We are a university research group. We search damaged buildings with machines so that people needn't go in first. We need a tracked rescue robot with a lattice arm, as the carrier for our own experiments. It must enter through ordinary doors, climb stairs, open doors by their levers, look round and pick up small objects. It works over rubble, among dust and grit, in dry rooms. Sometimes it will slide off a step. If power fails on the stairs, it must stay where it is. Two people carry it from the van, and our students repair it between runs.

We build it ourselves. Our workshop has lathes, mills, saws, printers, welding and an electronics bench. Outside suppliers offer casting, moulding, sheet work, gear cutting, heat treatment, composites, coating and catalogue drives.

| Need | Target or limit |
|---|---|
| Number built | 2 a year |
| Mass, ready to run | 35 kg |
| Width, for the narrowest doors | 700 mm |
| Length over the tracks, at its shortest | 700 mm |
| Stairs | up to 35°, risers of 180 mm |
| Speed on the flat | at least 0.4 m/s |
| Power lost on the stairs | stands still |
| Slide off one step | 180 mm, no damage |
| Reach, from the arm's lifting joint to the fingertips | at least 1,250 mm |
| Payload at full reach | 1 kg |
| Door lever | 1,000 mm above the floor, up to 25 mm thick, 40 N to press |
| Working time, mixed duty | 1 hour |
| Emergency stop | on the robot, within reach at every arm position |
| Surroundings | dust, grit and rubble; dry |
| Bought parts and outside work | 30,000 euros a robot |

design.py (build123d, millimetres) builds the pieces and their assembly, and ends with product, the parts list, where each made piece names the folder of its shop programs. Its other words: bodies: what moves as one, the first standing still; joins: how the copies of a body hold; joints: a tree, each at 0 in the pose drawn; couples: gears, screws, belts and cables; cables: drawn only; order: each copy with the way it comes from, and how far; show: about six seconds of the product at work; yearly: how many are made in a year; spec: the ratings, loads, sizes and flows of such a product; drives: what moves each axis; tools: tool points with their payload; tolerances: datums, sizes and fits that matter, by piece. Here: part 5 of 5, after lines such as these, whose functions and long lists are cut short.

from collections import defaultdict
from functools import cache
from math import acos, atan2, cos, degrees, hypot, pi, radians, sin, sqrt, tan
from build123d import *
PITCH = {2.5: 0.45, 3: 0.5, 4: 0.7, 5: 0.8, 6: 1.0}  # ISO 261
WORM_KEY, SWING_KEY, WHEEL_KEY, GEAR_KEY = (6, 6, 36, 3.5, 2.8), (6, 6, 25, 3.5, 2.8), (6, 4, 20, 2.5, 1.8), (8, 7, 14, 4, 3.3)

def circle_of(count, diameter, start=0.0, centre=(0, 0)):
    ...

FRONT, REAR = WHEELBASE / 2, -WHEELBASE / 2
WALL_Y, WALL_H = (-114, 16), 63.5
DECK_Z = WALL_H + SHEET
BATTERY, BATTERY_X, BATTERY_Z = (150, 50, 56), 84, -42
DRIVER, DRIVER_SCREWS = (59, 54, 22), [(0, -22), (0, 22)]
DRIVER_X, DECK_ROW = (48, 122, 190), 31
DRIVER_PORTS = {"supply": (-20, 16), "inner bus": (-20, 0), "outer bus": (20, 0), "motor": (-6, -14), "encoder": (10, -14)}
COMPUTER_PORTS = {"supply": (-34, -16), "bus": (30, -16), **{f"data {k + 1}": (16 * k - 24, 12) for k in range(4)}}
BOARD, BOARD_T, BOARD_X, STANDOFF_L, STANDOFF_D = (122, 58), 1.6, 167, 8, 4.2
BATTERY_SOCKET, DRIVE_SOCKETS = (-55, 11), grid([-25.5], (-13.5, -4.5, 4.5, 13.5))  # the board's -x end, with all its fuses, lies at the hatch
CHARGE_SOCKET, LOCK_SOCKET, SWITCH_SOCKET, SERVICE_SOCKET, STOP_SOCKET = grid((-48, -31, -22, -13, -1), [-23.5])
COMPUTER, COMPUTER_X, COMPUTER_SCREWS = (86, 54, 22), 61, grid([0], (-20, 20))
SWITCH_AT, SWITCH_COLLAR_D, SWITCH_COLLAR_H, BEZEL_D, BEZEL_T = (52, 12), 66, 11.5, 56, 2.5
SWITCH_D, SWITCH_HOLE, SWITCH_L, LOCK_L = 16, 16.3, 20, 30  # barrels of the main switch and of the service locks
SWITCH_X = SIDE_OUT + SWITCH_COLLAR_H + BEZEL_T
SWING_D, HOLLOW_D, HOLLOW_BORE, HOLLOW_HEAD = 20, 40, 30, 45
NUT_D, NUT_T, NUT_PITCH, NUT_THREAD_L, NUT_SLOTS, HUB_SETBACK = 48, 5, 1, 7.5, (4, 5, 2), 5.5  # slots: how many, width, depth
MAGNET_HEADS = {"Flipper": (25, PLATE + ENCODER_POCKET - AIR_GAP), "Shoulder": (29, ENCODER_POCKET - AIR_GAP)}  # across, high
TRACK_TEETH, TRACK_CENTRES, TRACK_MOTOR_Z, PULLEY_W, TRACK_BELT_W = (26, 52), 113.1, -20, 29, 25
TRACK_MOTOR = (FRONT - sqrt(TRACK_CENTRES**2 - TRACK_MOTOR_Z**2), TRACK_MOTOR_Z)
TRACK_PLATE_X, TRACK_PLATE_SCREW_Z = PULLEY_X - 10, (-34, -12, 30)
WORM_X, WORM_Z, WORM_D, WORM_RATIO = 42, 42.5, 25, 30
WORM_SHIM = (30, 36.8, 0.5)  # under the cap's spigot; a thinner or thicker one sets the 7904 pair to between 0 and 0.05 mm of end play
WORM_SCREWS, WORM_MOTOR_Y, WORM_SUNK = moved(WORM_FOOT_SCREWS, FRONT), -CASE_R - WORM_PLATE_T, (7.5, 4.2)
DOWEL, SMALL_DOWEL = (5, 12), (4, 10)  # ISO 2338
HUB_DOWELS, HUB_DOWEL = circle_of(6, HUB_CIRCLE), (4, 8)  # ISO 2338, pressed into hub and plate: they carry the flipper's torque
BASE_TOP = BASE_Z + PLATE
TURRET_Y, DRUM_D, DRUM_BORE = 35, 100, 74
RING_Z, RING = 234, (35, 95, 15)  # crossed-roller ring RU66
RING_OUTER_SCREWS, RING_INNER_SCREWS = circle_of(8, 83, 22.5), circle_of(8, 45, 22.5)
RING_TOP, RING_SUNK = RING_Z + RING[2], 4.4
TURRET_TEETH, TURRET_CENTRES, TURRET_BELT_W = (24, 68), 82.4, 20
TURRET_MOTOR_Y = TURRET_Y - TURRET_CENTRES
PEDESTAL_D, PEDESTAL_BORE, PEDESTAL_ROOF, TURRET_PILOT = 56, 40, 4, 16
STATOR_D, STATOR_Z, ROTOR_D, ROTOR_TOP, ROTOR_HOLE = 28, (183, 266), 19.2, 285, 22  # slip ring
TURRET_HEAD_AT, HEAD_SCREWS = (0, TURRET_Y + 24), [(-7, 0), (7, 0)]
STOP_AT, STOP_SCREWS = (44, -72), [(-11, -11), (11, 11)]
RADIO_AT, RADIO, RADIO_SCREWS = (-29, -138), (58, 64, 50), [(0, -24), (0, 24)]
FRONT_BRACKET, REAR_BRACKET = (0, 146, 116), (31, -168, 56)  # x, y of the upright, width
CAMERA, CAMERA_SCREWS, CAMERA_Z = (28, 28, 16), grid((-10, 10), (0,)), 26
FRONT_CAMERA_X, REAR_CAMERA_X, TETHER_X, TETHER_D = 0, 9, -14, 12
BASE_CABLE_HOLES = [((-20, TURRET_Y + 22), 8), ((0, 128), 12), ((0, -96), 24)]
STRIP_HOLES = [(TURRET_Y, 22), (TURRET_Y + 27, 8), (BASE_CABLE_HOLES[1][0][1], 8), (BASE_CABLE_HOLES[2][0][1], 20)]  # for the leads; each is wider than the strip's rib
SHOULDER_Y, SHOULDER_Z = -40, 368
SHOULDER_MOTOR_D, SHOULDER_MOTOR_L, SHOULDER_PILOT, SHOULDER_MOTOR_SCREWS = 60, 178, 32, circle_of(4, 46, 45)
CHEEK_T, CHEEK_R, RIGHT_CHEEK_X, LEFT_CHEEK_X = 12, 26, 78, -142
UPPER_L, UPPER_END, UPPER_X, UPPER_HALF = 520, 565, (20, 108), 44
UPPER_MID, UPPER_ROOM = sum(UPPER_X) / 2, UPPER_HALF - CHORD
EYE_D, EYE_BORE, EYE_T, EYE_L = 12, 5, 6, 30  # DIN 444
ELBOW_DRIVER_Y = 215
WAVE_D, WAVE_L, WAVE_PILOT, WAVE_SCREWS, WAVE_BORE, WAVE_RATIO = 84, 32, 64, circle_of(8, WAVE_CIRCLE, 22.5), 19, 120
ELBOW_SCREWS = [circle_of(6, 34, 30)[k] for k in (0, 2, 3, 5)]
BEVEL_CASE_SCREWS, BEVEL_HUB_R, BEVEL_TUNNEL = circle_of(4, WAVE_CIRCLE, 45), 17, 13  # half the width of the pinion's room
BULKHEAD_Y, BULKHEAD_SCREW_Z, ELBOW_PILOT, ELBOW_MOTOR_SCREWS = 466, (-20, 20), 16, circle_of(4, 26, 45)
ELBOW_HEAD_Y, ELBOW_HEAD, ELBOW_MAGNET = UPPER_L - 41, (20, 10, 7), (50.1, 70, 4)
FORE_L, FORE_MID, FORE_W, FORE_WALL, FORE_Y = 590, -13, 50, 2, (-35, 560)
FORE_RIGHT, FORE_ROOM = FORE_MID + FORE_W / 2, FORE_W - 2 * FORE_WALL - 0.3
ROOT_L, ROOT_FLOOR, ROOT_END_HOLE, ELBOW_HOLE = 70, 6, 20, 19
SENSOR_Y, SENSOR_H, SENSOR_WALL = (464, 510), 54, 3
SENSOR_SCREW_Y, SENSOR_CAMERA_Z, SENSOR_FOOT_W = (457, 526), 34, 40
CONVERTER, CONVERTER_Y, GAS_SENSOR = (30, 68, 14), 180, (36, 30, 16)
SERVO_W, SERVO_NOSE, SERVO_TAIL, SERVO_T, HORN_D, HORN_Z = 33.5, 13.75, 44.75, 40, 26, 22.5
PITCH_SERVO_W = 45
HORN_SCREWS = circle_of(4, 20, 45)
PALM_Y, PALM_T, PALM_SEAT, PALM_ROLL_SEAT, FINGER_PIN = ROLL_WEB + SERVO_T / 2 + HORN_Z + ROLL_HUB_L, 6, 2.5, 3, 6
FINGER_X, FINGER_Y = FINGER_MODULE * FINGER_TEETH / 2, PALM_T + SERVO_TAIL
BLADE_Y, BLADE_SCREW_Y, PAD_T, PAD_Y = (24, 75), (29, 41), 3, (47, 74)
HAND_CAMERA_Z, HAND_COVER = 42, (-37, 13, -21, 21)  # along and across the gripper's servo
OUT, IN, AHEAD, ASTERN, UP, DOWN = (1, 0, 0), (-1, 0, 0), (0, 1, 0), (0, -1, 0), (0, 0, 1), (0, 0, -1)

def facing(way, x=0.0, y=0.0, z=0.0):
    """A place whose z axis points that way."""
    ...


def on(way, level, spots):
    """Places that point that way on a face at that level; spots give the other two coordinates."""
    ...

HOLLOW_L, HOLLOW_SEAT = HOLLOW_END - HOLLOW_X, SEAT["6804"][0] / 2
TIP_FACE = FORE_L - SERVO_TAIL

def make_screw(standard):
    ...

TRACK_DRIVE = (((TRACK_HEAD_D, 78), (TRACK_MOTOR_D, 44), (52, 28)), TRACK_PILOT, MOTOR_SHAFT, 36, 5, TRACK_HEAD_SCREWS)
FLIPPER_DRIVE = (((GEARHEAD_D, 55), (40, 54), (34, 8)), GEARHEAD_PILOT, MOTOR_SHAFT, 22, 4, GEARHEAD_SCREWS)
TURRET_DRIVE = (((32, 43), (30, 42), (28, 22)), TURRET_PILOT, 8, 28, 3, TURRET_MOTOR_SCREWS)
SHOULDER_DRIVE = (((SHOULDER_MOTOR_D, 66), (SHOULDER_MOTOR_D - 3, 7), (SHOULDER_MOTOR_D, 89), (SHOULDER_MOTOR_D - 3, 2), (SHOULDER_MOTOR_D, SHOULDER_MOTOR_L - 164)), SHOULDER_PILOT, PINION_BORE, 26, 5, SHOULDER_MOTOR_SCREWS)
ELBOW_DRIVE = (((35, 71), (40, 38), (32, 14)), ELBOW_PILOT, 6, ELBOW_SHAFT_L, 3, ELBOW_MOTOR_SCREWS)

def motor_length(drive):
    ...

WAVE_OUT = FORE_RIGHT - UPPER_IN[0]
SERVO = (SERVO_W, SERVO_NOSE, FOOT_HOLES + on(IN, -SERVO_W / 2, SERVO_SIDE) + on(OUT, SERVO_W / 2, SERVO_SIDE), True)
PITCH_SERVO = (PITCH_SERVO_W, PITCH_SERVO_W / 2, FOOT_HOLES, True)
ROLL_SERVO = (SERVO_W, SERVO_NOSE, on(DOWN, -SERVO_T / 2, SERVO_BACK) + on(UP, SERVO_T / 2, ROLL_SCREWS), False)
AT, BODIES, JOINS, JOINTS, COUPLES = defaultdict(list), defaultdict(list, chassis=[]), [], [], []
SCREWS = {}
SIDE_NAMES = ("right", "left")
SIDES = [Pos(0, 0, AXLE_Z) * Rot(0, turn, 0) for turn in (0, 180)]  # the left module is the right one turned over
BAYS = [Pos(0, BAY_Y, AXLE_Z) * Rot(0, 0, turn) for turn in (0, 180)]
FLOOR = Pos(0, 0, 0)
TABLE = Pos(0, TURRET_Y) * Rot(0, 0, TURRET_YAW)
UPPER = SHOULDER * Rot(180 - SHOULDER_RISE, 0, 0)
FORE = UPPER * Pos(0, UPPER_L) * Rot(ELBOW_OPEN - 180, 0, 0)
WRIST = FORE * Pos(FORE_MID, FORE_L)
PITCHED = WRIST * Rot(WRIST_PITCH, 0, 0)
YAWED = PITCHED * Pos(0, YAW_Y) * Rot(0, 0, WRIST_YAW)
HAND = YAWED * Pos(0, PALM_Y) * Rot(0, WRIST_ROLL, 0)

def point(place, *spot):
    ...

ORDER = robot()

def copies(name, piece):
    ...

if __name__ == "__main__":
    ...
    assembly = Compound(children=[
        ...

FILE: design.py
        *copies("Button screw M3x8", make_screw("ISO7380 M3x8")),  # Button screw M3x8
        *copies("Button screw M3x10", make_screw("ISO7380 M3x10")),  # Button screw M3x10
        *copies("Button screw M4x6", make_screw("ISO7380 M4x6")),  # Button screw M4x6
        *copies("Button screw M4x8", make_screw("ISO7380 M4x8")),  # Button screw M4x8
        *copies("Button screw M4x10", make_screw("ISO7380 M4x10")),  # Button screw M4x10
        *copies("Button screw M4x12", make_screw("ISO7380 M4x12")),  # Button screw M4x12
        *copies("Button screw M4x16", make_screw("ISO7380 M4x16")),  # Button screw M4x16
        *copies("Button screw M5x14", make_screw("ISO7380 M5x14")),  # Button screw M5x14
        *copies("Button screw M6x12", make_screw("ISO7380 M6x12")),  # Button screw M6x12
        *copies("Cap screw M2.5x6", make_screw("ISO4762 M2.5x6")),  # Cap screw M2.5x6
        *copies("Cap screw M2.5x8", make_screw("ISO4762 M2.5x8")),  # Cap screw M2.5x8
        *copies("Cap screw M2.5x14", make_screw("ISO4762 M2.5x14")),  # Cap screw M2.5x14
        *copies("Cap screw M3x8", make_screw("ISO4762 M3x8")),  # Cap screw M3x8
        *copies("Cap screw M3x10", make_screw("ISO4762 M3x10")),  # Cap screw M3x10
        *copies("Cap screw M3x12", make_screw("ISO4762 M3x12")),  # Cap screw M3x12
        *copies("Cap screw M4x12", make_screw("ISO4762 M4x12")),  # Cap screw M4x12
        *copies("Cap screw M4x14", make_screw("ISO4762 M4x14")),  # Cap screw M4x14
        *copies("Cap screw M4x16", make_screw("ISO4762 M4x16")),  # Cap screw M4x16
        *copies("Cap screw M4x20", make_screw("ISO4762 M4x20")),  # Cap screw M4x20
        *copies("Cap screw M4x40", make_screw("ISO4762 M4x40")),  # Cap screw M4x40
        *copies("Cap screw M5x16", make_screw("ISO4762 M5x16")),  # Cap screw M5x16
        *copies("Cap screw M5x25", make_screw("ISO4762 M5x25")),  # Cap screw M5x25
        *copies("Cap screw M6x20", make_screw("ISO4762 M6x20")),  # Cap screw M6x20
        *copies("Countersunk screw M3x6", make_screw("ISO10642 M3x6")),  # Countersunk screw M3x6
        *copies("Countersunk screw M3x8", make_screw("ISO10642 M3x8")),  # Countersunk screw M3x8
        *copies("Countersunk screw M3x12", make_screw("ISO10642 M3x12")),  # Countersunk screw M3x12
        *copies("Countersunk screw M4x10", make_screw("ISO10642 M4x10")),  # Countersunk screw M4x10
        *copies("Countersunk screw M4x12", make_screw("ISO10642 M4x12")),  # Countersunk screw M4x12
        *copies("Countersunk screw M4x16", make_screw("ISO10642 M4x16")),  # Countersunk screw M4x16
        *copies("Countersunk screw M4x40", make_screw("ISO10642 M4x40")),  # Countersunk screw M4x40
        *copies("Countersunk screw M5x12", make_screw("ISO10642 M5x12")),  # Countersunk screw M5x12
        *copies("Countersunk screw M5x16", make_screw("ISO10642 M5x16")),  # Countersunk screw M5x16
        *copies("Countersunk screw M5x20", make_screw("ISO10642 M5x20")),  # Countersunk screw M5x20
        *copies("Countersunk screw M6x16", make_screw("ISO10642 M6x16")),  # Countersunk screw M6x16
        *copies("Tapping screw 2.9x9.5", make_screw("TAPPING 2.9x9.5")),  # Tapping screw 2.9x9.5
        *copies("Tapping screw 3.5x13", make_screw("TAPPING 3.5x13")),  # Tapping screw 3.5x13
    ])


# ================================================================ product
def made(material, finish, *names, **more):
    return {name: {"folder": name.lower().replace(" ", "_"), "material": material, "finish": finish, **more} for name in names}


def bought(what, finish, grams=None, material="steel", threads=()):
    return {"bought": what, "finish": finish, "material": material, **({"grams": grams} if grams else {}), **({"threads": list(threads)} if threads else {})}


def thread(places, size, depth, male=False, pitch=None):
    return [{"male": male, "d": size, "pitch": pitch or PITCH[size], "from": point(place), "to": point(place, 0, 0, -depth)} for place in places]


def module(what, finish, grams, screws=(), depth=8):
    return bought(what, finish, grams, "ABS" if finish == BLACK else "aluminium", thread(on(DOWN, 0, screws), 3, depth))


def gearmotor(name, what, grams, drive):
    size, screws = drive[4:]
    return {name: bought(what, "black paint", grams, threads=thread(on(UP, 0, screws), size, 2 * size)), name + " shaft": bought(what, "steel")}


def bus_servo(name, rating, grams, kind):
    holes, idler = kind[2:]
    what = f"bus servo 12 V, {rating}, with absolute encoder" + " and idler" * idler
    horn = on(UP, HORN_Z, HORN_SCREWS) + on(DOWN, -HORN_Z, HORN_SCREWS) * idler
    return {name: bought(what, "black paint", grams, "aluminium", thread(holes, 2.5, 5)),
            name + " horn": bought(what, "aluminium", 15, "aluminium", thread(horn, 2.5, 4.5))}


def drive(joint, motor, copy, rated, peak, speed, brake=False):
    moving = " horn" if "ervo" in motor else " shaft"
    return {"joint": joint, "by": [f"{motor}-{copy}", f"{motor}{moving}-{copy}"], "rated": rated, "peak": peak, "speed": speed, "brake": brake}


GREEN, GREY, WHITE, BLACK = "#3f9a6e rubber", "#c8c8c8 rubber", "white plastic", "black plastic"
WAVE = "strain wave reducer size 17, 120:1, 31 Nm rated and 70 Nm peak, 84 across, hollow shaft 25 x 19, with crossed-roller output bearing"
WORM_SET, BEVEL_SET = "worm reducer set, module 2, 30:1, with the worm ground to order", "spiral bevel reducer set, module 1, 4:1"
SLEWING, STOP = "crossed-roller ring RU66, 35 x 95 x 15", "emergency stop switch 24 V 3 A, four break contacts, in its box"
SWITCH, LOCK = "two-pole latching push switch 24 V 5 A for a 16 mm hole", "key switch 24 V 5 A for a 16 mm hole, long barrel"
SLIP_RING = "capsule slip ring 28 mm with flange: 7 ways of 15 A, 20 signal ways and USB 2.0"
SMALL_SERVO = "2.1 Nm rated and 10 Nm peak"

PIECES = {
    **made("aluminium 6061-T6", "aluminium",
           "Inner plate", "Side plate", "Cross wall", "Post", "Turret post", "End block", "Draw eye", "Tensioner", "Swing housing", "Bearing housing",
           "Worm housing", "Worm cap", "Worm motor plate", "Track motor plate", "Idler sleeve", "Tip washer",
           "Wheel spacer", "Inner bearing spacer", "Middle bearing spacer", "Outer bearing spacer", "Inner axle spacer", "Middle axle spacer", "Outer axle spacer",
           "Axle collar", "End washer", "Tip carrier", "Base plate", "Drum", "Motor pedestal", "Turret pulley", "Turntable", "Right cheek", "Left cheek", "Motor rest",
           "Right truss", "Left truss", "Top chord", "Bottom chord", "Bulkhead", "Outrigger", "Outrigger hub", "Forearm", "Root block", "Tip block",
           "Roller cheek", "Roller hub", "Roller axle", "Stay",
           "Wheel hub", "Swing sleeve", "Tip tie", "Tip bridge", "Pedestal foot", "Pulley spacer", "Cable tube", "Roll housing", "Roll hub", "Finger lip"),
    **made("aluminium 6061-T6", "black paint", "Finger blade"),
    **made("wear steel 450 HB", "blackened steel", "Driven arm", "Follower arm"),
    **made("aluminium 5052-H32", "aluminium", "Bay floor", "Bay lid", "Motor shim", "Flipper inner plate", "Flipper outer plate", "Hub ring", "Front bracket", "Rear bracket", "Pitch yoke", "Yaw yoke", "Hand cover"),
    **made("aluminium 7075-T6", "aluminium", "Shoulder shaft", "Swing shaft", "Slip hub", "Flipper hub"),
    **made("aluminium 7075-T6", "aluminium", "Hollow shaft", threads=thread([facing(UP, z=HOLLOW_L)], HOLLOW_D, NUT_THREAD_L, True, NUT_PITCH)),
    **made("steel C45", "blackened steel", "Shaft nut", threads=thread([facing(UP, z=NUT_T)], HOLLOW_D, NUT_T, False, NUT_PITCH)),
    **made("steel C45", "steel", "Rear axle", "Tip axle"),  # from h6 ground bar, as the swing shafts are
    **made("alloy steel 42CrMo4", "steel", "Shoulder gear", "Pinion"),
    **made("acetal (POM)", WHITE, "Drive wheel", "Idler wheel", "Slide rail", "Flipper rail", "Belt guide", "Switch bezel", "Gear guard"),
    **made("acetal (POM)", BLACK, "Switch collar", "Tube bush"),
    **made("PA12", BLACK, "Centre strip", "Hatch", "Battery sleeve", "Battery rail", "Palm", "Front gear case", "Rear gear case", "Bevel case"),
    **made("PA12", WHITE, "Elbow cover", "Sensor box", "Radio dome"),
    **made("foam", GREEN, "Main lug", "Flipper lug"),  # firm sponge rubber
    **made("foam", "black rubber", "Battery pad", "Battery liner"),
    **made("rubber", "black rubber", "Roller tyre", "Finger pad"),
    **made("FR4", "#1f6b3a plastic", "Power board"),
    **{name: {"bought": standard, "finish": "stainless steel"} for name, standard in SCREWS.items()},
    "Cap screw M5x16": {"bought": "ISO4762 M5x16 12.9", "finish": "blackened steel"},  # the forearm's, on the elbow's output flange; they are tightened to 8 Nm
    **{f"{part} ring {size}": {"bought": f"BEARING {size}"} for size in ("6001", "6803", "6804") for part in ("Inner", "Outer")},
    **{f"{part} ring {size}": bought(f"sealed {kind} bearing {size}-2RS", "steel", grams * share) for part, share in (("Inner", 0.25), ("Outer", 0.75))
       for size, kind, grams in (("6904", "ball", 36), ("6905", "ball", 42), ("6806", "ball", 24), ("6808", "ball", 32), ("7904", "angular-contact ball", 36))},
    **{f"{part} ring CRBT305": bought("crossed-roller bearing CRBT305, 30 x 41 x 5", "steel", grams) for part, grams in (("Inner", 6), ("Outer", 14))},
    **{f"{name} key": bought("parallel key DIN 6885 {} x {} x {}".format(*key), "steel") for name, key in (("Worm", WORM_KEY), ("Swing", SWING_KEY), ("Wheel", WHEEL_KEY), ("Gear", GEAR_KEY))},
    **{f"{side} main belt": bought("corded rubber track belt 240 x 1300 with two T20 tooth rows", GREEN, 1200, "rubber") for side in ("Right", "Left")},
    **{f"{side} flipper belt": bought("timing belt 32 T20 / 1300 with 5 mm backing", GREEN, 450, "rubber") for side in ("Right", "Left")},
    **gearmotor("Track motor", "brushless motor 24 V 170 W 5500 rpm, gearhead 43:1 for 30 Nm and 900 N radial, with power-off brake and encoder", 1300, TRACK_DRIVE),
    **gearmotor("Flipper motor", "brushless motor 24 V 100 W 4500 rpm, gearhead 26:1 for 7.5 Nm, with encoder", 760, FLIPPER_DRIVE),
    **gearmotor("Turret motor", "brushless motor 24 V 50 W 5000 rpm, gearhead 159:1 for 8 Nm, 12 Nm peak and 200 N radial, with brake and encoder", 430, TURRET_DRIVE),
    **gearmotor("Shoulder motor", "brushless motor 24 V 200 W 4000 rpm, gearhead 294:1 for 45 Nm on taper-roller output bearings for 3200 N radial, with brake and encoder", 1900, SHOULDER_DRIVE),
    **gearmotor("Elbow motor", "brushless motor 24 V 90 W 7000 rpm with brake and encoder", 520, ELBOW_DRIVE),
    **bus_servo("Pitch servo", "5 Nm rated and 15 Nm peak, brushless", 325, PITCH_SERVO),
    **bus_servo("Servo", SMALL_SERVO, 150, SERVO),
    **bus_servo("Roll servo", SMALL_SERVO, 150, ROLL_SERVO),
    **{f"{name} grommet": bought(f"rubber grommet for a {d} mm hole", "black rubber", material="rubber")
       for name, d in zip(("Encoder", "Front", "Rear", "Turret", "Elbow"), (*[d for _, d in BASE_CABLE_HOLES], ROTOR_HOLE, ELBOW_HOLE))},
    "Cable bush": bought(f"push-in rubber cable bush for a {ELBOW_HOLE} mm hole", "black rubber", material="rubber"),
    "Worm": bought(WORM_SET, "steel", 230),
    "Worm wheel": bought(WORM_SET, "brass", 280, "phosphor bronze"),
    "Tolerance ring": bought("tolerance ring AN 40 x 15, slipping at 100 Nm", "steel", 8),
    "Dowel pin": {"bought": "ISO2338 {}x{}".format(*DOWEL)},
    "Hub dowel pin": {"bought": "ISO2338 {}x{}".format(*HUB_DOWEL)},
    "Small dowel pin": {"bought": "ISO2338 {}x{}".format(*SMALL_DOWEL)},
    "Retaining ring": {**bought("single-turn spiral retaining ring for a 25 mm shaft, 0.53 thick", "blackened steel"), "flexible": True},
    "Rim retaining ring": {**bought("single-turn spiral retaining ring for a 38 mm shaft, 0.64 thick", "blackened steel"), "flexible": True},
    "Slip ring stator": bought(SLIP_RING, "black paint", 130, "aluminium"),
    "Slip ring rotor": bought(SLIP_RING, "aluminium", 50, "aluminium"),
    "Bevel pinion": bought(BEVEL_SET, "steel", 18),
    "Bevel wheel": bought(BEVEL_SET, "steel", 110),
    "Circular spline": bought(WAVE, "aluminium", 430, threads=thread(on(DOWN, 0, WAVE_SCREWS) + on(UP, WAVE_L, BEVEL_CASE_SCREWS), 3, 9)),
    "Flexspline": bought(WAVE, "steel", 200, threads=thread(on(DOWN, WAVE_OUT, ELBOW_SCREWS), 5, 10)),
    "Wave generator": bought(WAVE, "steel", 170),
    "Slewing outer ring": bought(SLEWING, "steel", 380),
    "Slewing inner ring": bought(SLEWING, "steel", 240, threads=thread(on(UP, RING[2], RING_INNER_SCREWS), 4, RING[2])),
    "Track pulley": bought(f"timing pulley 5GT, {TRACK_TEETH[1]} teeth, with a web, bored and keyed", "aluminium", material="aluminium"),
    "Track motor pulley": bought(f"flanged timing pulley 5GT, {TRACK_TEETH[0]} teeth, bored and keyed", "aluminium", material="aluminium"),
    "Turret motor pulley": bought(f"flanged timing pulley 5GT, {TURRET_TEETH[0]} teeth, bored, keyed and counterbored for a 6803", "steel"),
    "Track drive belt": bought(f"timing belt 425-5GT-{TRACK_BELT_W}", "black rubber", 42, "rubber"),
    "Turret belt": bought(f"corded polyurethane timing belt 410-5GT-{TURRET_BELT_W}", GREY, 32, "rubber"),
    "Encoder": bought("magnetic absolute encoder 5 V, 14 bit", "aluminium", 15, "aluminium"),
    **{f"{name} magnet": bought(f"encoder magnet in a screw holder M6, head {d} x {high:.1f}", "steel", round(4.5 * high), threads=thread([facing(UP)], 6, 10, True))
       for name, (d, high) in MAGNET_HEADS.items()},
    "Turret encoder head": module("ring encoder read head 5 V, upright", BLACK, 8, HEAD_SCREWS),
    "Elbow encoder head": module("ring encoder read head 5 V, flat", BLACK, 4, HEAD_SCREWS, 6),
    "Turret magnet ring": bought("encoder magnet ring 52 x 36 x 4", "blackened steel", 20),
    "Elbow magnet ring": bought("encoder magnet ring 70 x 50 x 4", "blackened steel", 30),
    "Motor driver": module("brushless servo driver 10-50 V, 15 A, 30 A peak, with CAN and brake output", "green paint", 75, DRIVER_SCREWS),
    "Computer": module("single-board computer 9-30 V 10 W with CAN, USB, Ethernet and tilt sensor", "blackened steel", 130, COMPUTER_SCREWS),
    "Network switch": module("Ethernet switch 9-30 V 3 W, with power over Ethernet", "blackened steel", 110, COMPUTER_SCREWS),
    "Servo controller": module("bus servo controller with CAN and a converter from 24 V to 12 V 20 A", "aluminium", 80),
    "Radio": module("wireless LAN module, 24 V 3 W over Ethernet", BLACK, 30),
    "Gas sensor": module("carbon dioxide and heat sensor with USB hub, 5 V 0.5 W", BLACK, 20),
    "Camera": module("USB camera 5 V 1 W", "black paint", 35, CAMERA_SCREWS),
    "Battery": bought("lithium polymer pack 22.2 V 6 Ah with balancing protection board, thermistor and pull strap", "dark grey plastic", 850, "ABS"),
    "Stop switch": module(STOP, BLACK, 45, STOP_SCREWS),
    "Stop button": bought(STOP, "#c0281e plastic", 10, "ABS"),
    "Service lock": bought(LOCK, "steel", 18, threads=thread([facing(UP)], SWITCH_D, 25, True, 1.0)),
    "Service lock barrel": bought(LOCK, "steel"),
    "Main switch": bought(SWITCH, "blackened steel", 16, threads=thread([facing(UP)], SWITCH_D, 15, True, 1.0)),
    "Main switch button": bought(SWITCH, "blackened steel", 2),
    "Switch nut": bought("panel nut M16 x 1", "brass", material="brass", threads=thread([facing(UP, z=3)], SWITCH_D, 3, False, 1.0)),
    "Stay nut": {"bought": "ISO4032 M5", "finish": "stainless steel"},
    "Sensor nut": {"bought": "ISO4032 M3"},
    "Tether socket": bought("hybrid panel socket M12 Y-coded, Ethernet and two 6 A charging pairs, with the tether's plug", BLACK, 25, "brass", thread([facing(UP)], TETHER_D, 9, True, 1.0)),
    "Socket nut": bought("panel nut M12 x 1", "brass", material="brass", threads=thread([facing(UP, z=3)], TETHER_D, 3, False, 1.0)),
    "Standoff": {"bought": "STANDOFF M3x8"},
    "Finger pin": {"bought": "ISO2338 6x50"},
    "Shim ring": bought("shim ring 20 x 23.5 x 1", "steel"),
    "Worm shim": bought("shim ring {} x {} x {}".format(*WORM_SHIM), "steel"),
    "Eye bolt": bought("eye bolt DIN 444 M5 x 30", "steel", threads=thread([facing(OUT, EYE_L)], 5, 16, True)),
}


def lead(d, finish, *legs):
    """A cable through corners, which each leg gives as body, frame and spots; it takes each in the widest bend that fits."""
    corners = [(body, Vector(point(frame, *spot))) for body, frame, *spots in legs for spot in spots]
    runs = [b - a for (_, a), (_, b) in zip(corners, corners[1:])]
    halves = [0, *[tan(radians(a.get_angle(b)) / 2) for a, b in zip(runs, runs[1:])], 0]
    through = [(corners[0][0], corners[0][1], runs[0])]
    for k, (body, corner) in enumerate(corners[1:-1], 1):
        r = min([WIDEST_BEND * d] + [(runs[j].length - 0.5) / (halves[j] + halves[j + 1]) for j in (k - 1, k) if halves[k]])
        through += [(body, corner + run.normalized() * (side * r * halves[k]), run) for side, run in ((-1, runs[k - 1]), (1, runs[k]))]
    through.append((*corners[-1], runs[-1]))
    return {"d": d, "finish": finish, "through": [[body, [round(c, 2) for c in at], [round(c, 4) for c in way.normalized()]] for body, at, way in through]}


def fixed(frame, *spots):
    return ("chassis", frame, *spots)


def socket(k, spot, low):
    """From a socket of a power board down to that height."""
    x, y = BOARD_X - spot[0], spot[1] - DECK_ROW
    return fixed(BAYS[k], (x, y, DECK_Z - STANDOFF_L - BOARD_T), (x, y, low))


def driver(k, number, port, low):
    """From that height up into a driver's socket."""
    x, y = DRIVER_X[number] + DRIVER_PORTS[port][0], DECK_ROW - DRIVER_PORTS[port][1]
    return fixed(BAYS[k], (x, y, low), (x, y, WALL_H - DRIVER[2]))


def computer(k, port, low):
    """The same for the computer, or the switch on the left."""
    x, y = COMPUTER_X + COMPUTER_PORTS[port][0], -DECK_ROW - COMPUTER_PORTS[port][1]
    return fixed(BAYS[k], (x, y, low), (x, y, WALL_H - COMPUTER[2]))


def elbow_driver(port, low):
    x, y = UPPER_MID + DRIVER_PORTS[port][0], ELBOW_DRIVER_Y - DRIVER_PORTS[port][1]
    return ("shoulder", UPPER, (x, y, low), (x, y, UPPER_ROOM - DRIVER[2]))


def away(leg):
    """The same leg, run the other way."""
    return (*leg[:2], *leg[:1:-1])


def down_slot(across, along, high, low):
    """One of nine places in the rear grommet, from that height over the base down into the slot."""
    x, y = 4.6 * across, BASE_CABLE_HOLES[2][0][1] + 4.6 * along
    return fixed(FLOOR, (x, y, BASE_TOP + high), (x, y, low))


def to_board(k, spot, low):
    """From the slot along the bay's wall to a socket of its power board."""
    return [fixed(BAYS[k], (60, -48, low)), away(socket(k, spot, low))]


def bay_cables(k):
    side, way, pack = SIDES[k], 1 - 2 * k, BATTERY_Z + BATTERY[2]
    flipper_motor, track_motor = FRONT + WORM_MOTOR_Y - motor_length(FLIPPER_DRIVE), TRACK_PLATE_X - motor_length(TRACK_DRIVE) + 13
    return [
        *[lead(5, colour, socket(k, (BATTERY_SOCKET[0], BATTERY_SOCKET[1] + y), 33 + y), fixed(BAYS[k], (226, 14 + y, 33 + y), (226, 14 + y, pack))) for colour, y in ((RED, 3.6), (WIRE, -3.6))],
        lead(3, RED, fixed(side, (SWITCH_X - LOCK_L, *SWITCH_AT), (202, *SWITCH_AT)), fixed(FLOOR, (205 * way, 24, 126)), away(socket(k, LOCK_SOCKET, 26))),
        *[lead(6, RED, socket(k, spot, 23), driver(k, number, "supply", 23)) for number, spot in enumerate(DRIVE_SOCKETS[1:])],
        lead(3, RED, socket(k, SERVICE_SOCKET, 30), fixed(BAYS[k], (160, -42, 30), (104, -28, 30)), computer(k, "supply", 30)),
        *[lead(3, BLUE, away(driver(k, number + 1, "inner bus", 28)), driver(k, number, "outer bus", 28)) for number in (0, 1)],
        lead(6, WIRE, fixed(side, (WORM_X, flipper_motor, WORM_Z - 12)), driver(k, 0, "motor", 11)),
        lead(7, WIRE, fixed(side, (track_motor, TRACK_MOTOR[0] - 17, 0), (track_motor, 44, 2)), fixed(BAYS[k], (74, DECK_ROW + 14, 0)), driver(k, 1, "motor", 0)),
        lead(3, GREY, fixed(side, (3, FRONT - 20, 0), (3, 156, 0), (3, 140, -46), (32, 130, -50), (32, 60, -54), (32, 16, -34)), driver(k, 0, "encoder", -20)),
        lead(4, RED, fixed(FLOOR, (STOP_AT[0] - 16, STOP_AT[1] - 12, BASE_TOP + 18 + 8 * k)), down_slot(way, 1, 18 + 8 * k, 106), *to_board(k, STOP_SOCKET, 6)),
        lead(3, RED, fixed(FLOOR, (RADIO_AT[0] + 7, RADIO_AT[1], BASE_TOP + 32), (RADIO_AT[0] + 13, RADIO_AT[1] + 20, BASE_TOP + 22.5 + 3 * k), (RADIO_AT[0] + 15, -104, BASE_TOP + 22.5 + 3 * k)),
             down_slot(0, k, 22.5 + 3 * k, 102), *to_board(k, SWITCH_SOCKET, 2)),
        lead(3.5, RED, fixed(FLOOR, (TETHER_END[0] - 3 * way, *TETHER_END[1:]), (TETHER_END[0] - 3 * way, -128, TETHER_END[2] + 6)), down_slot(way, 0, 32, 94), *to_board(k, CHARGE_SOCKET, -6)),
    ]


def riser(k, x, y):
    """From a bay through its front wall and the slot, up to the slip ring's stator."""
    out, level = (1 - 2 * k) * (66 + 2 * y), (73, 121)[k] + 1.5 * y
    return fixed(FLOOR, (out, -1, level), (out, TURRET_Y + y + 3, level), (x, TURRET_Y + y + 3, level), (x, TURRET_Y + y, level + 26), (x, TURRET_Y + y, STATOR_Z[0]))


def from_rotor(number, high):
    x, y = circle_of(6, 12)[number]
    return ("turret", TABLE, (x, y, ROTOR_TOP), (x, y, high))


def over_shoulder(number, across):
    y = circle_of(6, 12)[number][1]
    return [from_rotor(number, 308 + y), ("turret", TABLE, (across, y + 4, 308 + y), (across, 6, 385)), ("shoulder", UPPER, (across, 20, -42), (across, 75, -18))]


def through_elbow(z, along, up):
    """Out by the last window and back through the cable tube, at that place in it."""
    return [("shoulder", UPPER, (95, 275, z), (95, 364, z), (118, 396, z), *[(x, UPPER_L + along, up) for x in (140, UPPER_X[1] + 2, FORE_RIGHT - 9, FORE_MID - 6)])]


TETHER_END = (REAR_BRACKET[0] - TETHER_X, REAR_BRACKET[1] + 9, BASE_TOP + CAMERA_Z)
WIRE, RED, BLUE, WIDEST_BEND = "black rubber", "#b02a20 rubber", "#2a4f9e rubber", 8

# Rails
#   Drives, 22.2 V, 30 A a side: pack (4 mm2) > 35 A fuse > two relays in series > a 10 or 15 A fuse, an XT30 and a 1.5 mm2 lead for each driver.
#   Service, 22.2 V, 3 A a side: pack > 5 A fuse > service lock > a pole of the main switch > computer (right) or network switch (left), and the stop button.
#     One contact of the stop button feeds the first relay and the precharge, which has a resettable fuse and ends after 0.7 s.
#     A second feeds the second relay, which closes only if the drives' rail has risen past 12 V by then; into a short, it stays open and no current flows.
#   Charging, 25.2 V, 3 A a side: tether > diode > the 5 A fuse > pack, with the switches on or off.
#   Servos, 12 V, 20 A: the servo controller in the forearm, on its own fused lead from the left board; 2 mm2 to the pitch servo.
#   5 V, 2 A: the computer's USB ports, for the cameras and the gas sensor. Each driver feeds its own encoders.
# Loads
#   Flipper motor and encoder: first driver of its bay. Track motor and brake: second driver.
#   Shoulder motor, brake and encoder: third right driver. Turret motor, brake and ring encoder: third left driver.
#   Elbow motor, brake and ring encoder: the driver in the upper arm, fed from the right board. Wrist and gripper: one servo bus from the servo controller.
#   CAN: computer > right drivers > left drivers > slip ring > elbow driver > servo controller.
#   The stop button opens all four relays: the drives drop out, the brakes close, and the worms hold the flippers. The drivers wake disabled, until the operator enables them.
#   A service lock keeps its side dead while the hatch is open; like the hatch, it is reached with the flipper raised.
#   All six blade fuses of a side stand in holders within 35 mm of its hatch. With pack and sleeve drawn out, a hand reaches every plug of the bay.
# Each cable but the pack's holds all the cores of its run
# Cable ties hold the harness to posts and lattice bars on both sides of each joint; they aren't drawn
CABLES = [
    *bay_cables(0),
    *bay_cables(1),
    lead(3, BLUE, away(computer(0, "bus", 28)), fixed(BAYS[0], (100, 0, 28), (190, 0, 28)), driver(0, 2, "outer bus", 28)),
    lead(3, BLUE, away(driver(0, 0, "inner bus", 16)), fixed(FLOOR, (22, -34, 112), (-22, -44, 112)), driver(1, 0, "inner bus", 12)),
    # Turret, radio, tether and base cameras
    lead(5, WIRE, fixed(FLOOR, (0, TURRET_MOTOR_Y, RING_TOP - PEDESTAL_ROOF - motor_length(TURRET_DRIVE)), (0, TURRET_MOTOR_Y, 122), (-60, -88, 122)), driver(1, 2, "motor", 14)),
    lead(2.5, GREY, fixed(FLOOR, (-10, TURRET_Y + 22, BASE_TOP + 12), (*BASE_CABLE_HOLES[0][0], BASE_TOP + 12), (*BASE_CABLE_HOLES[0][0], 195), (0, STRIP_HOLES[1][0], 195),
                          (0, STRIP_HOLES[1][0], 140), (-20, 48, 136), (-56, 48, 136), (-62, -92, 106)), driver(1, 2, "encoder", 6)),
    lead(3, BLUE, fixed(FLOOR, (RADIO_AT[0] + 11, RADIO_AT[1] + 15, BASE_TOP + 8), (RADIO_AT[0] + 11, -110, BASE_TOP + 8)), down_slot(-1, -1, 8, 118), computer(1, "data 1", 18)),
    lead(3, BLUE, fixed(FLOOR, TETHER_END, (TETHER_END[0], -134, TETHER_END[2])), down_slot(0, -1, 18, 86), computer(1, "data 2", -14)),
    lead(3, WIRE, fixed(FLOOR, (REAR_BRACKET[0] - REAR_CAMERA_X, REAR_BRACKET[1], TETHER_END[2]), (REAR_BRACKET[0] - REAR_CAMERA_X, -140, TETHER_END[2])), down_slot(1, -1, 14, 112),
         computer(0, "data 2", 12)),
    lead(3, WIRE, fixed(FLOOR, (0, FRONT_BRACKET[1], BASE_TOP + CAMERA_Z), (0, 128, BASE_TOP + CAMERA_Z), (0, 128, 54), (44, 124, 54), (44, 104, 46), (44, 50, 48), (46, 14, 68)), computer(0, "data 3", -20)),
    lead(4, BLUE, away(computer(0, "data 1", -16)), computer(1, "data 3", -10)),
    lead(7, WIRE, fixed(FLOOR, (TETHER_END[0], REAR_BRACKET[1] - 26, TETHER_END[2]), (46, -230, TETHER_END[2]), (50, -330, 180), (62, -560, 3.5), (70, -760, 3.5))),
    # To the slip ring
    lead(7, WIRE, away(driver(0, 2, "motor", -14)), riser(0, 3.5, 4)),
    lead(3, GREY, away(driver(0, 2, "encoder", -24)), riser(0, -1, 7)),
    lead(6, RED, socket(0, DRIVE_SOCKETS[0], 0), fixed(FLOOR, (60, -90, 90), (58, -30, 68)), riser(0, 5, -4)),
    lead(4, GREY, away(computer(0, "data 4", -12)), fixed(FLOOR, (72, -60, 76), (68, -30, 74)), riser(0, -1, -1)),
    lead(6, RED, socket(1, DRIVE_SOCKETS[0], 14), fixed(FLOOR, (-86, -10, 114)), riser(1, -6, -3)),
    lead(3, BLUE, away(driver(1, 2, "outer bus", 27)), fixed(BAYS[1], (78, 31, 27)), riser(1, -6, 3)),
    # From the slip ring: shoulder and upper arm
    lead(7, WIRE, from_rotor(4, 308), ("turret", TABLE, (-122, 10, 304), (-122, SHOULDER_Y, 304), (RIGHT_CHEEK_X - SHOULDER_MOTOR_L, SHOULDER_Y, 304))),
    lead(3, GREY, from_rotor(3, 296), ("turret", TABLE, (-147, 2, 296), (-147, SHOULDER_Y, 296), (-147, SHOULDER_Y, SHOULDER_Z - 20))),
    lead(6, RED, *over_shoulder(0, 48), elbow_driver("supply", -10)),
    lead(3, BLUE, *over_shoulder(5, 40), ("shoulder", UPPER, (34, 170, -16)), elbow_driver("inner bus", -2)),
    lead(4, GREY, *over_shoulder(1, 72), *through_elbow(-20, -2.2, -2.9),
         ("elbow", FORE, (FORE_MID + 4, 90, 6), (FORE_MID + 4, 408, 6), (FORE_MID + 4, 446, 40), (FORE_MID + 4, SENSOR_Y[0] + 5, 36))),
    lead(6, WIRE, away(elbow_driver("motor", -4)), ("shoulder", UPPER, (UPPER_MID, 300, 0), (UPPER_MID, BULKHEAD_Y - motor_length(ELBOW_DRIVE), 0))),
    lead(2.5, GREY, away(elbow_driver("encoder", 4)), ("shoulder", UPPER, (34, 300, 10), (34, 412, 15), (16.5, 440, 12), (16.5, 455, 0), (16.5, ELBOW_HEAD_Y - 5, 0))),
    # Forearm and wrist
    lead(6, RED, *over_shoulder(2, 62), *through_elbow(-2, 0, 2.7), ("elbow", FORE, (FORE_MID - 4, 60, 0), (FORE_MID - 6, 110, -16), (FORE_MID - 6, CONVERTER_Y - CONVERTER[1] / 2, -16))),
    lead(3, BLUE, away(elbow_driver("outer bus", -10)), *through_elbow(-10, 2.5, -2.8),
         ("elbow", FORE, (FORE_MID + 6, 60, -6), (FORE_MID + 6, 110, -16), (FORE_MID + 6, CONVERTER_Y - CONVERTER[1] / 2, -16))),
    lead(6, WIRE, ("elbow", FORE, (FORE_MID, CONVERTER_Y + CONVERTER[1] / 2, -16), (FORE_MID + 8, 358, -12), (FORE_MID + 8, 384, -46), (FORE_MID + 8, 412, -46), (FORE_MID + 8, 442, -6),
                   (FORE_MID, 490, 0), (FORE_MID, TIP_FACE, 0))),
    # The loops at the wrist are 30 mm or more longer than the way round the servos at the ends of their ranges; the pitch loop bends on 18 mm at the least
    lead(5, WIRE, ("elbow", WRIST, (10, -14, -PITCH_SERVO_W / 2), (10, -42, -102)), ("wrist pitch", PITCHED, (8, 85, -102), (8, 52, -SERVO_T / 2))),
    lead(4, WIRE, ("wrist pitch", PITCHED, (-8, 50, -SERVO_T / 2), (-8, 44, -62)), ("wrist yaw", YAWED, (-8, 46, -62), (-8, 40, -SERVO_NOSE))),
    lead(4, WIRE, ("wrist yaw", YAWED, (6, 54, -SERVO_NOSE), (8, 52, -84), (-56, 72, -84)), ("wrist roll", HAND, (FINGER_X, 14, -72), (FINGER_X, 14, -SERVO_T / 2))),
    lead(3, WIRE, ("elbow", FORE, (FORE_MID, SENSOR_Y[0] + 20, FORE_W / 2 + SENSOR_WALL + GAS_SENSOR[2]), (FORE_MID, SENSOR_Y[0] + 20, FORE_W / 2 + SENSOR_CAMERA_Z), (FORE_MID, SENSOR_Y[1], FORE_W / 2 + SENSOR_CAMERA_Z))),
    # The hand camera's lead is tied on the roll servo's tail, at the middle of the roll, and reaches its plug from outside, in the plane of the palm
    lead(4, GREY, ("elbow", FORE, (FORE_MID - 8, SENSOR_Y[0] + 5, 36), (FORE_MID - 12, 436, 36), (FORE_MID - 40, 440, 20), (FORE_MID - 30, 560, 10)), ("wrist pitch", PITCHED, (-62, 10, 0), (-22, 48, 22)),
         ("wrist yaw", YAWED, (-6, -16, 62), (0, 14, SERVO_TAIL + 2.5), (0, 56, SERVO_TAIL + 2.5), (40, 56, 66), (58, 0, 62)), ("wrist roll", HAND, (-8, -80, 88), (0, PALM_T / 2, 82), (0, PALM_T / 2, HAND_CAMERA_Z))),
]

product = {
    "name": "Tracked rescue robot with a lattice arm",
    "yearly": 2,
    "pieces": PIECES,
    "bodies": dict(BODIES),
    "joins": JOINS,
    "joints": JOINTS,
    "couples": COUPLES,
    "drives": [
        *[drive(f"{side} track", "Track motor", k + 1, 14, 25, 360, True) for k, side in enumerate(SIDE_NAMES)],
        *[drive(f"{side} flipper", "Flipper motor", k + 1, 50, 75, 30) for k, side in enumerate(SIDE_NAMES)],
        drive("turret", "Turret motor", 1, 20, 30, 16.5, True),
        drive("shoulder", "Shoulder motor", 1, 60, 100, 14, True),
        drive("elbow", "Elbow motor", 1, 24, 60, 16.5, True),
        drive("wrist pitch", "Pitch servo", 1, 5, 15, 45),
        drive("wrist yaw", "Servo", 1, 2.1, 10, 45),
        drive("wrist roll", "Roll servo", 1, 2.1, 10, 90),
        drive("gripper", "Servo", 2, 2.1, 10, 45),
    ],
    "tools": [{"on": "Palm-1", "at": point(HAND, 0, FINGER_Y + sum(PAD_Y) / 2), "payload_kg": 1}],
    # Dowels that are pressed into both pieces of a pair: their holes are reamed with the pair screwed together, and the pieces stay a pair
    "tolerances": {"together": [["Flipper hub", "Flipper outer plate"], ["Shoulder gear", "Right truss"]]},
    "cables": CABLES,
    "order": ORDER,
    "show": [
        {"move": {"gripper": 25, "wrist roll": -90, "elbow": -15, "shoulder": -10, "wrist pitch": 5}, "seconds": 1},
        {"move": {"right flipper": 130, "left flipper": 139, "right track": 180, "left track": 180, "turret": -25, "wrist yaw": 25}, "seconds": 2},
        {"move": {"turret": 0, "wrist yaw": 0, "shoulder": 20, "elbow": 12, "wrist pitch": 8, "wrist roll": 0}, "seconds": 1.5},
        {"move": {"gripper": 0}, "seconds": 0.5},
        {"move": {"wrist roll": 45}, "seconds": 1},
    ],
    "spec": {"grams": 35000, "volts": 22.2,
             "loads": [{"joint": "shoulder", "newton_metres": 100}, {"joint": "right flipper", "newton_metres": 75}, {"joint": "elbow", "newton_metres": 60}]},
}
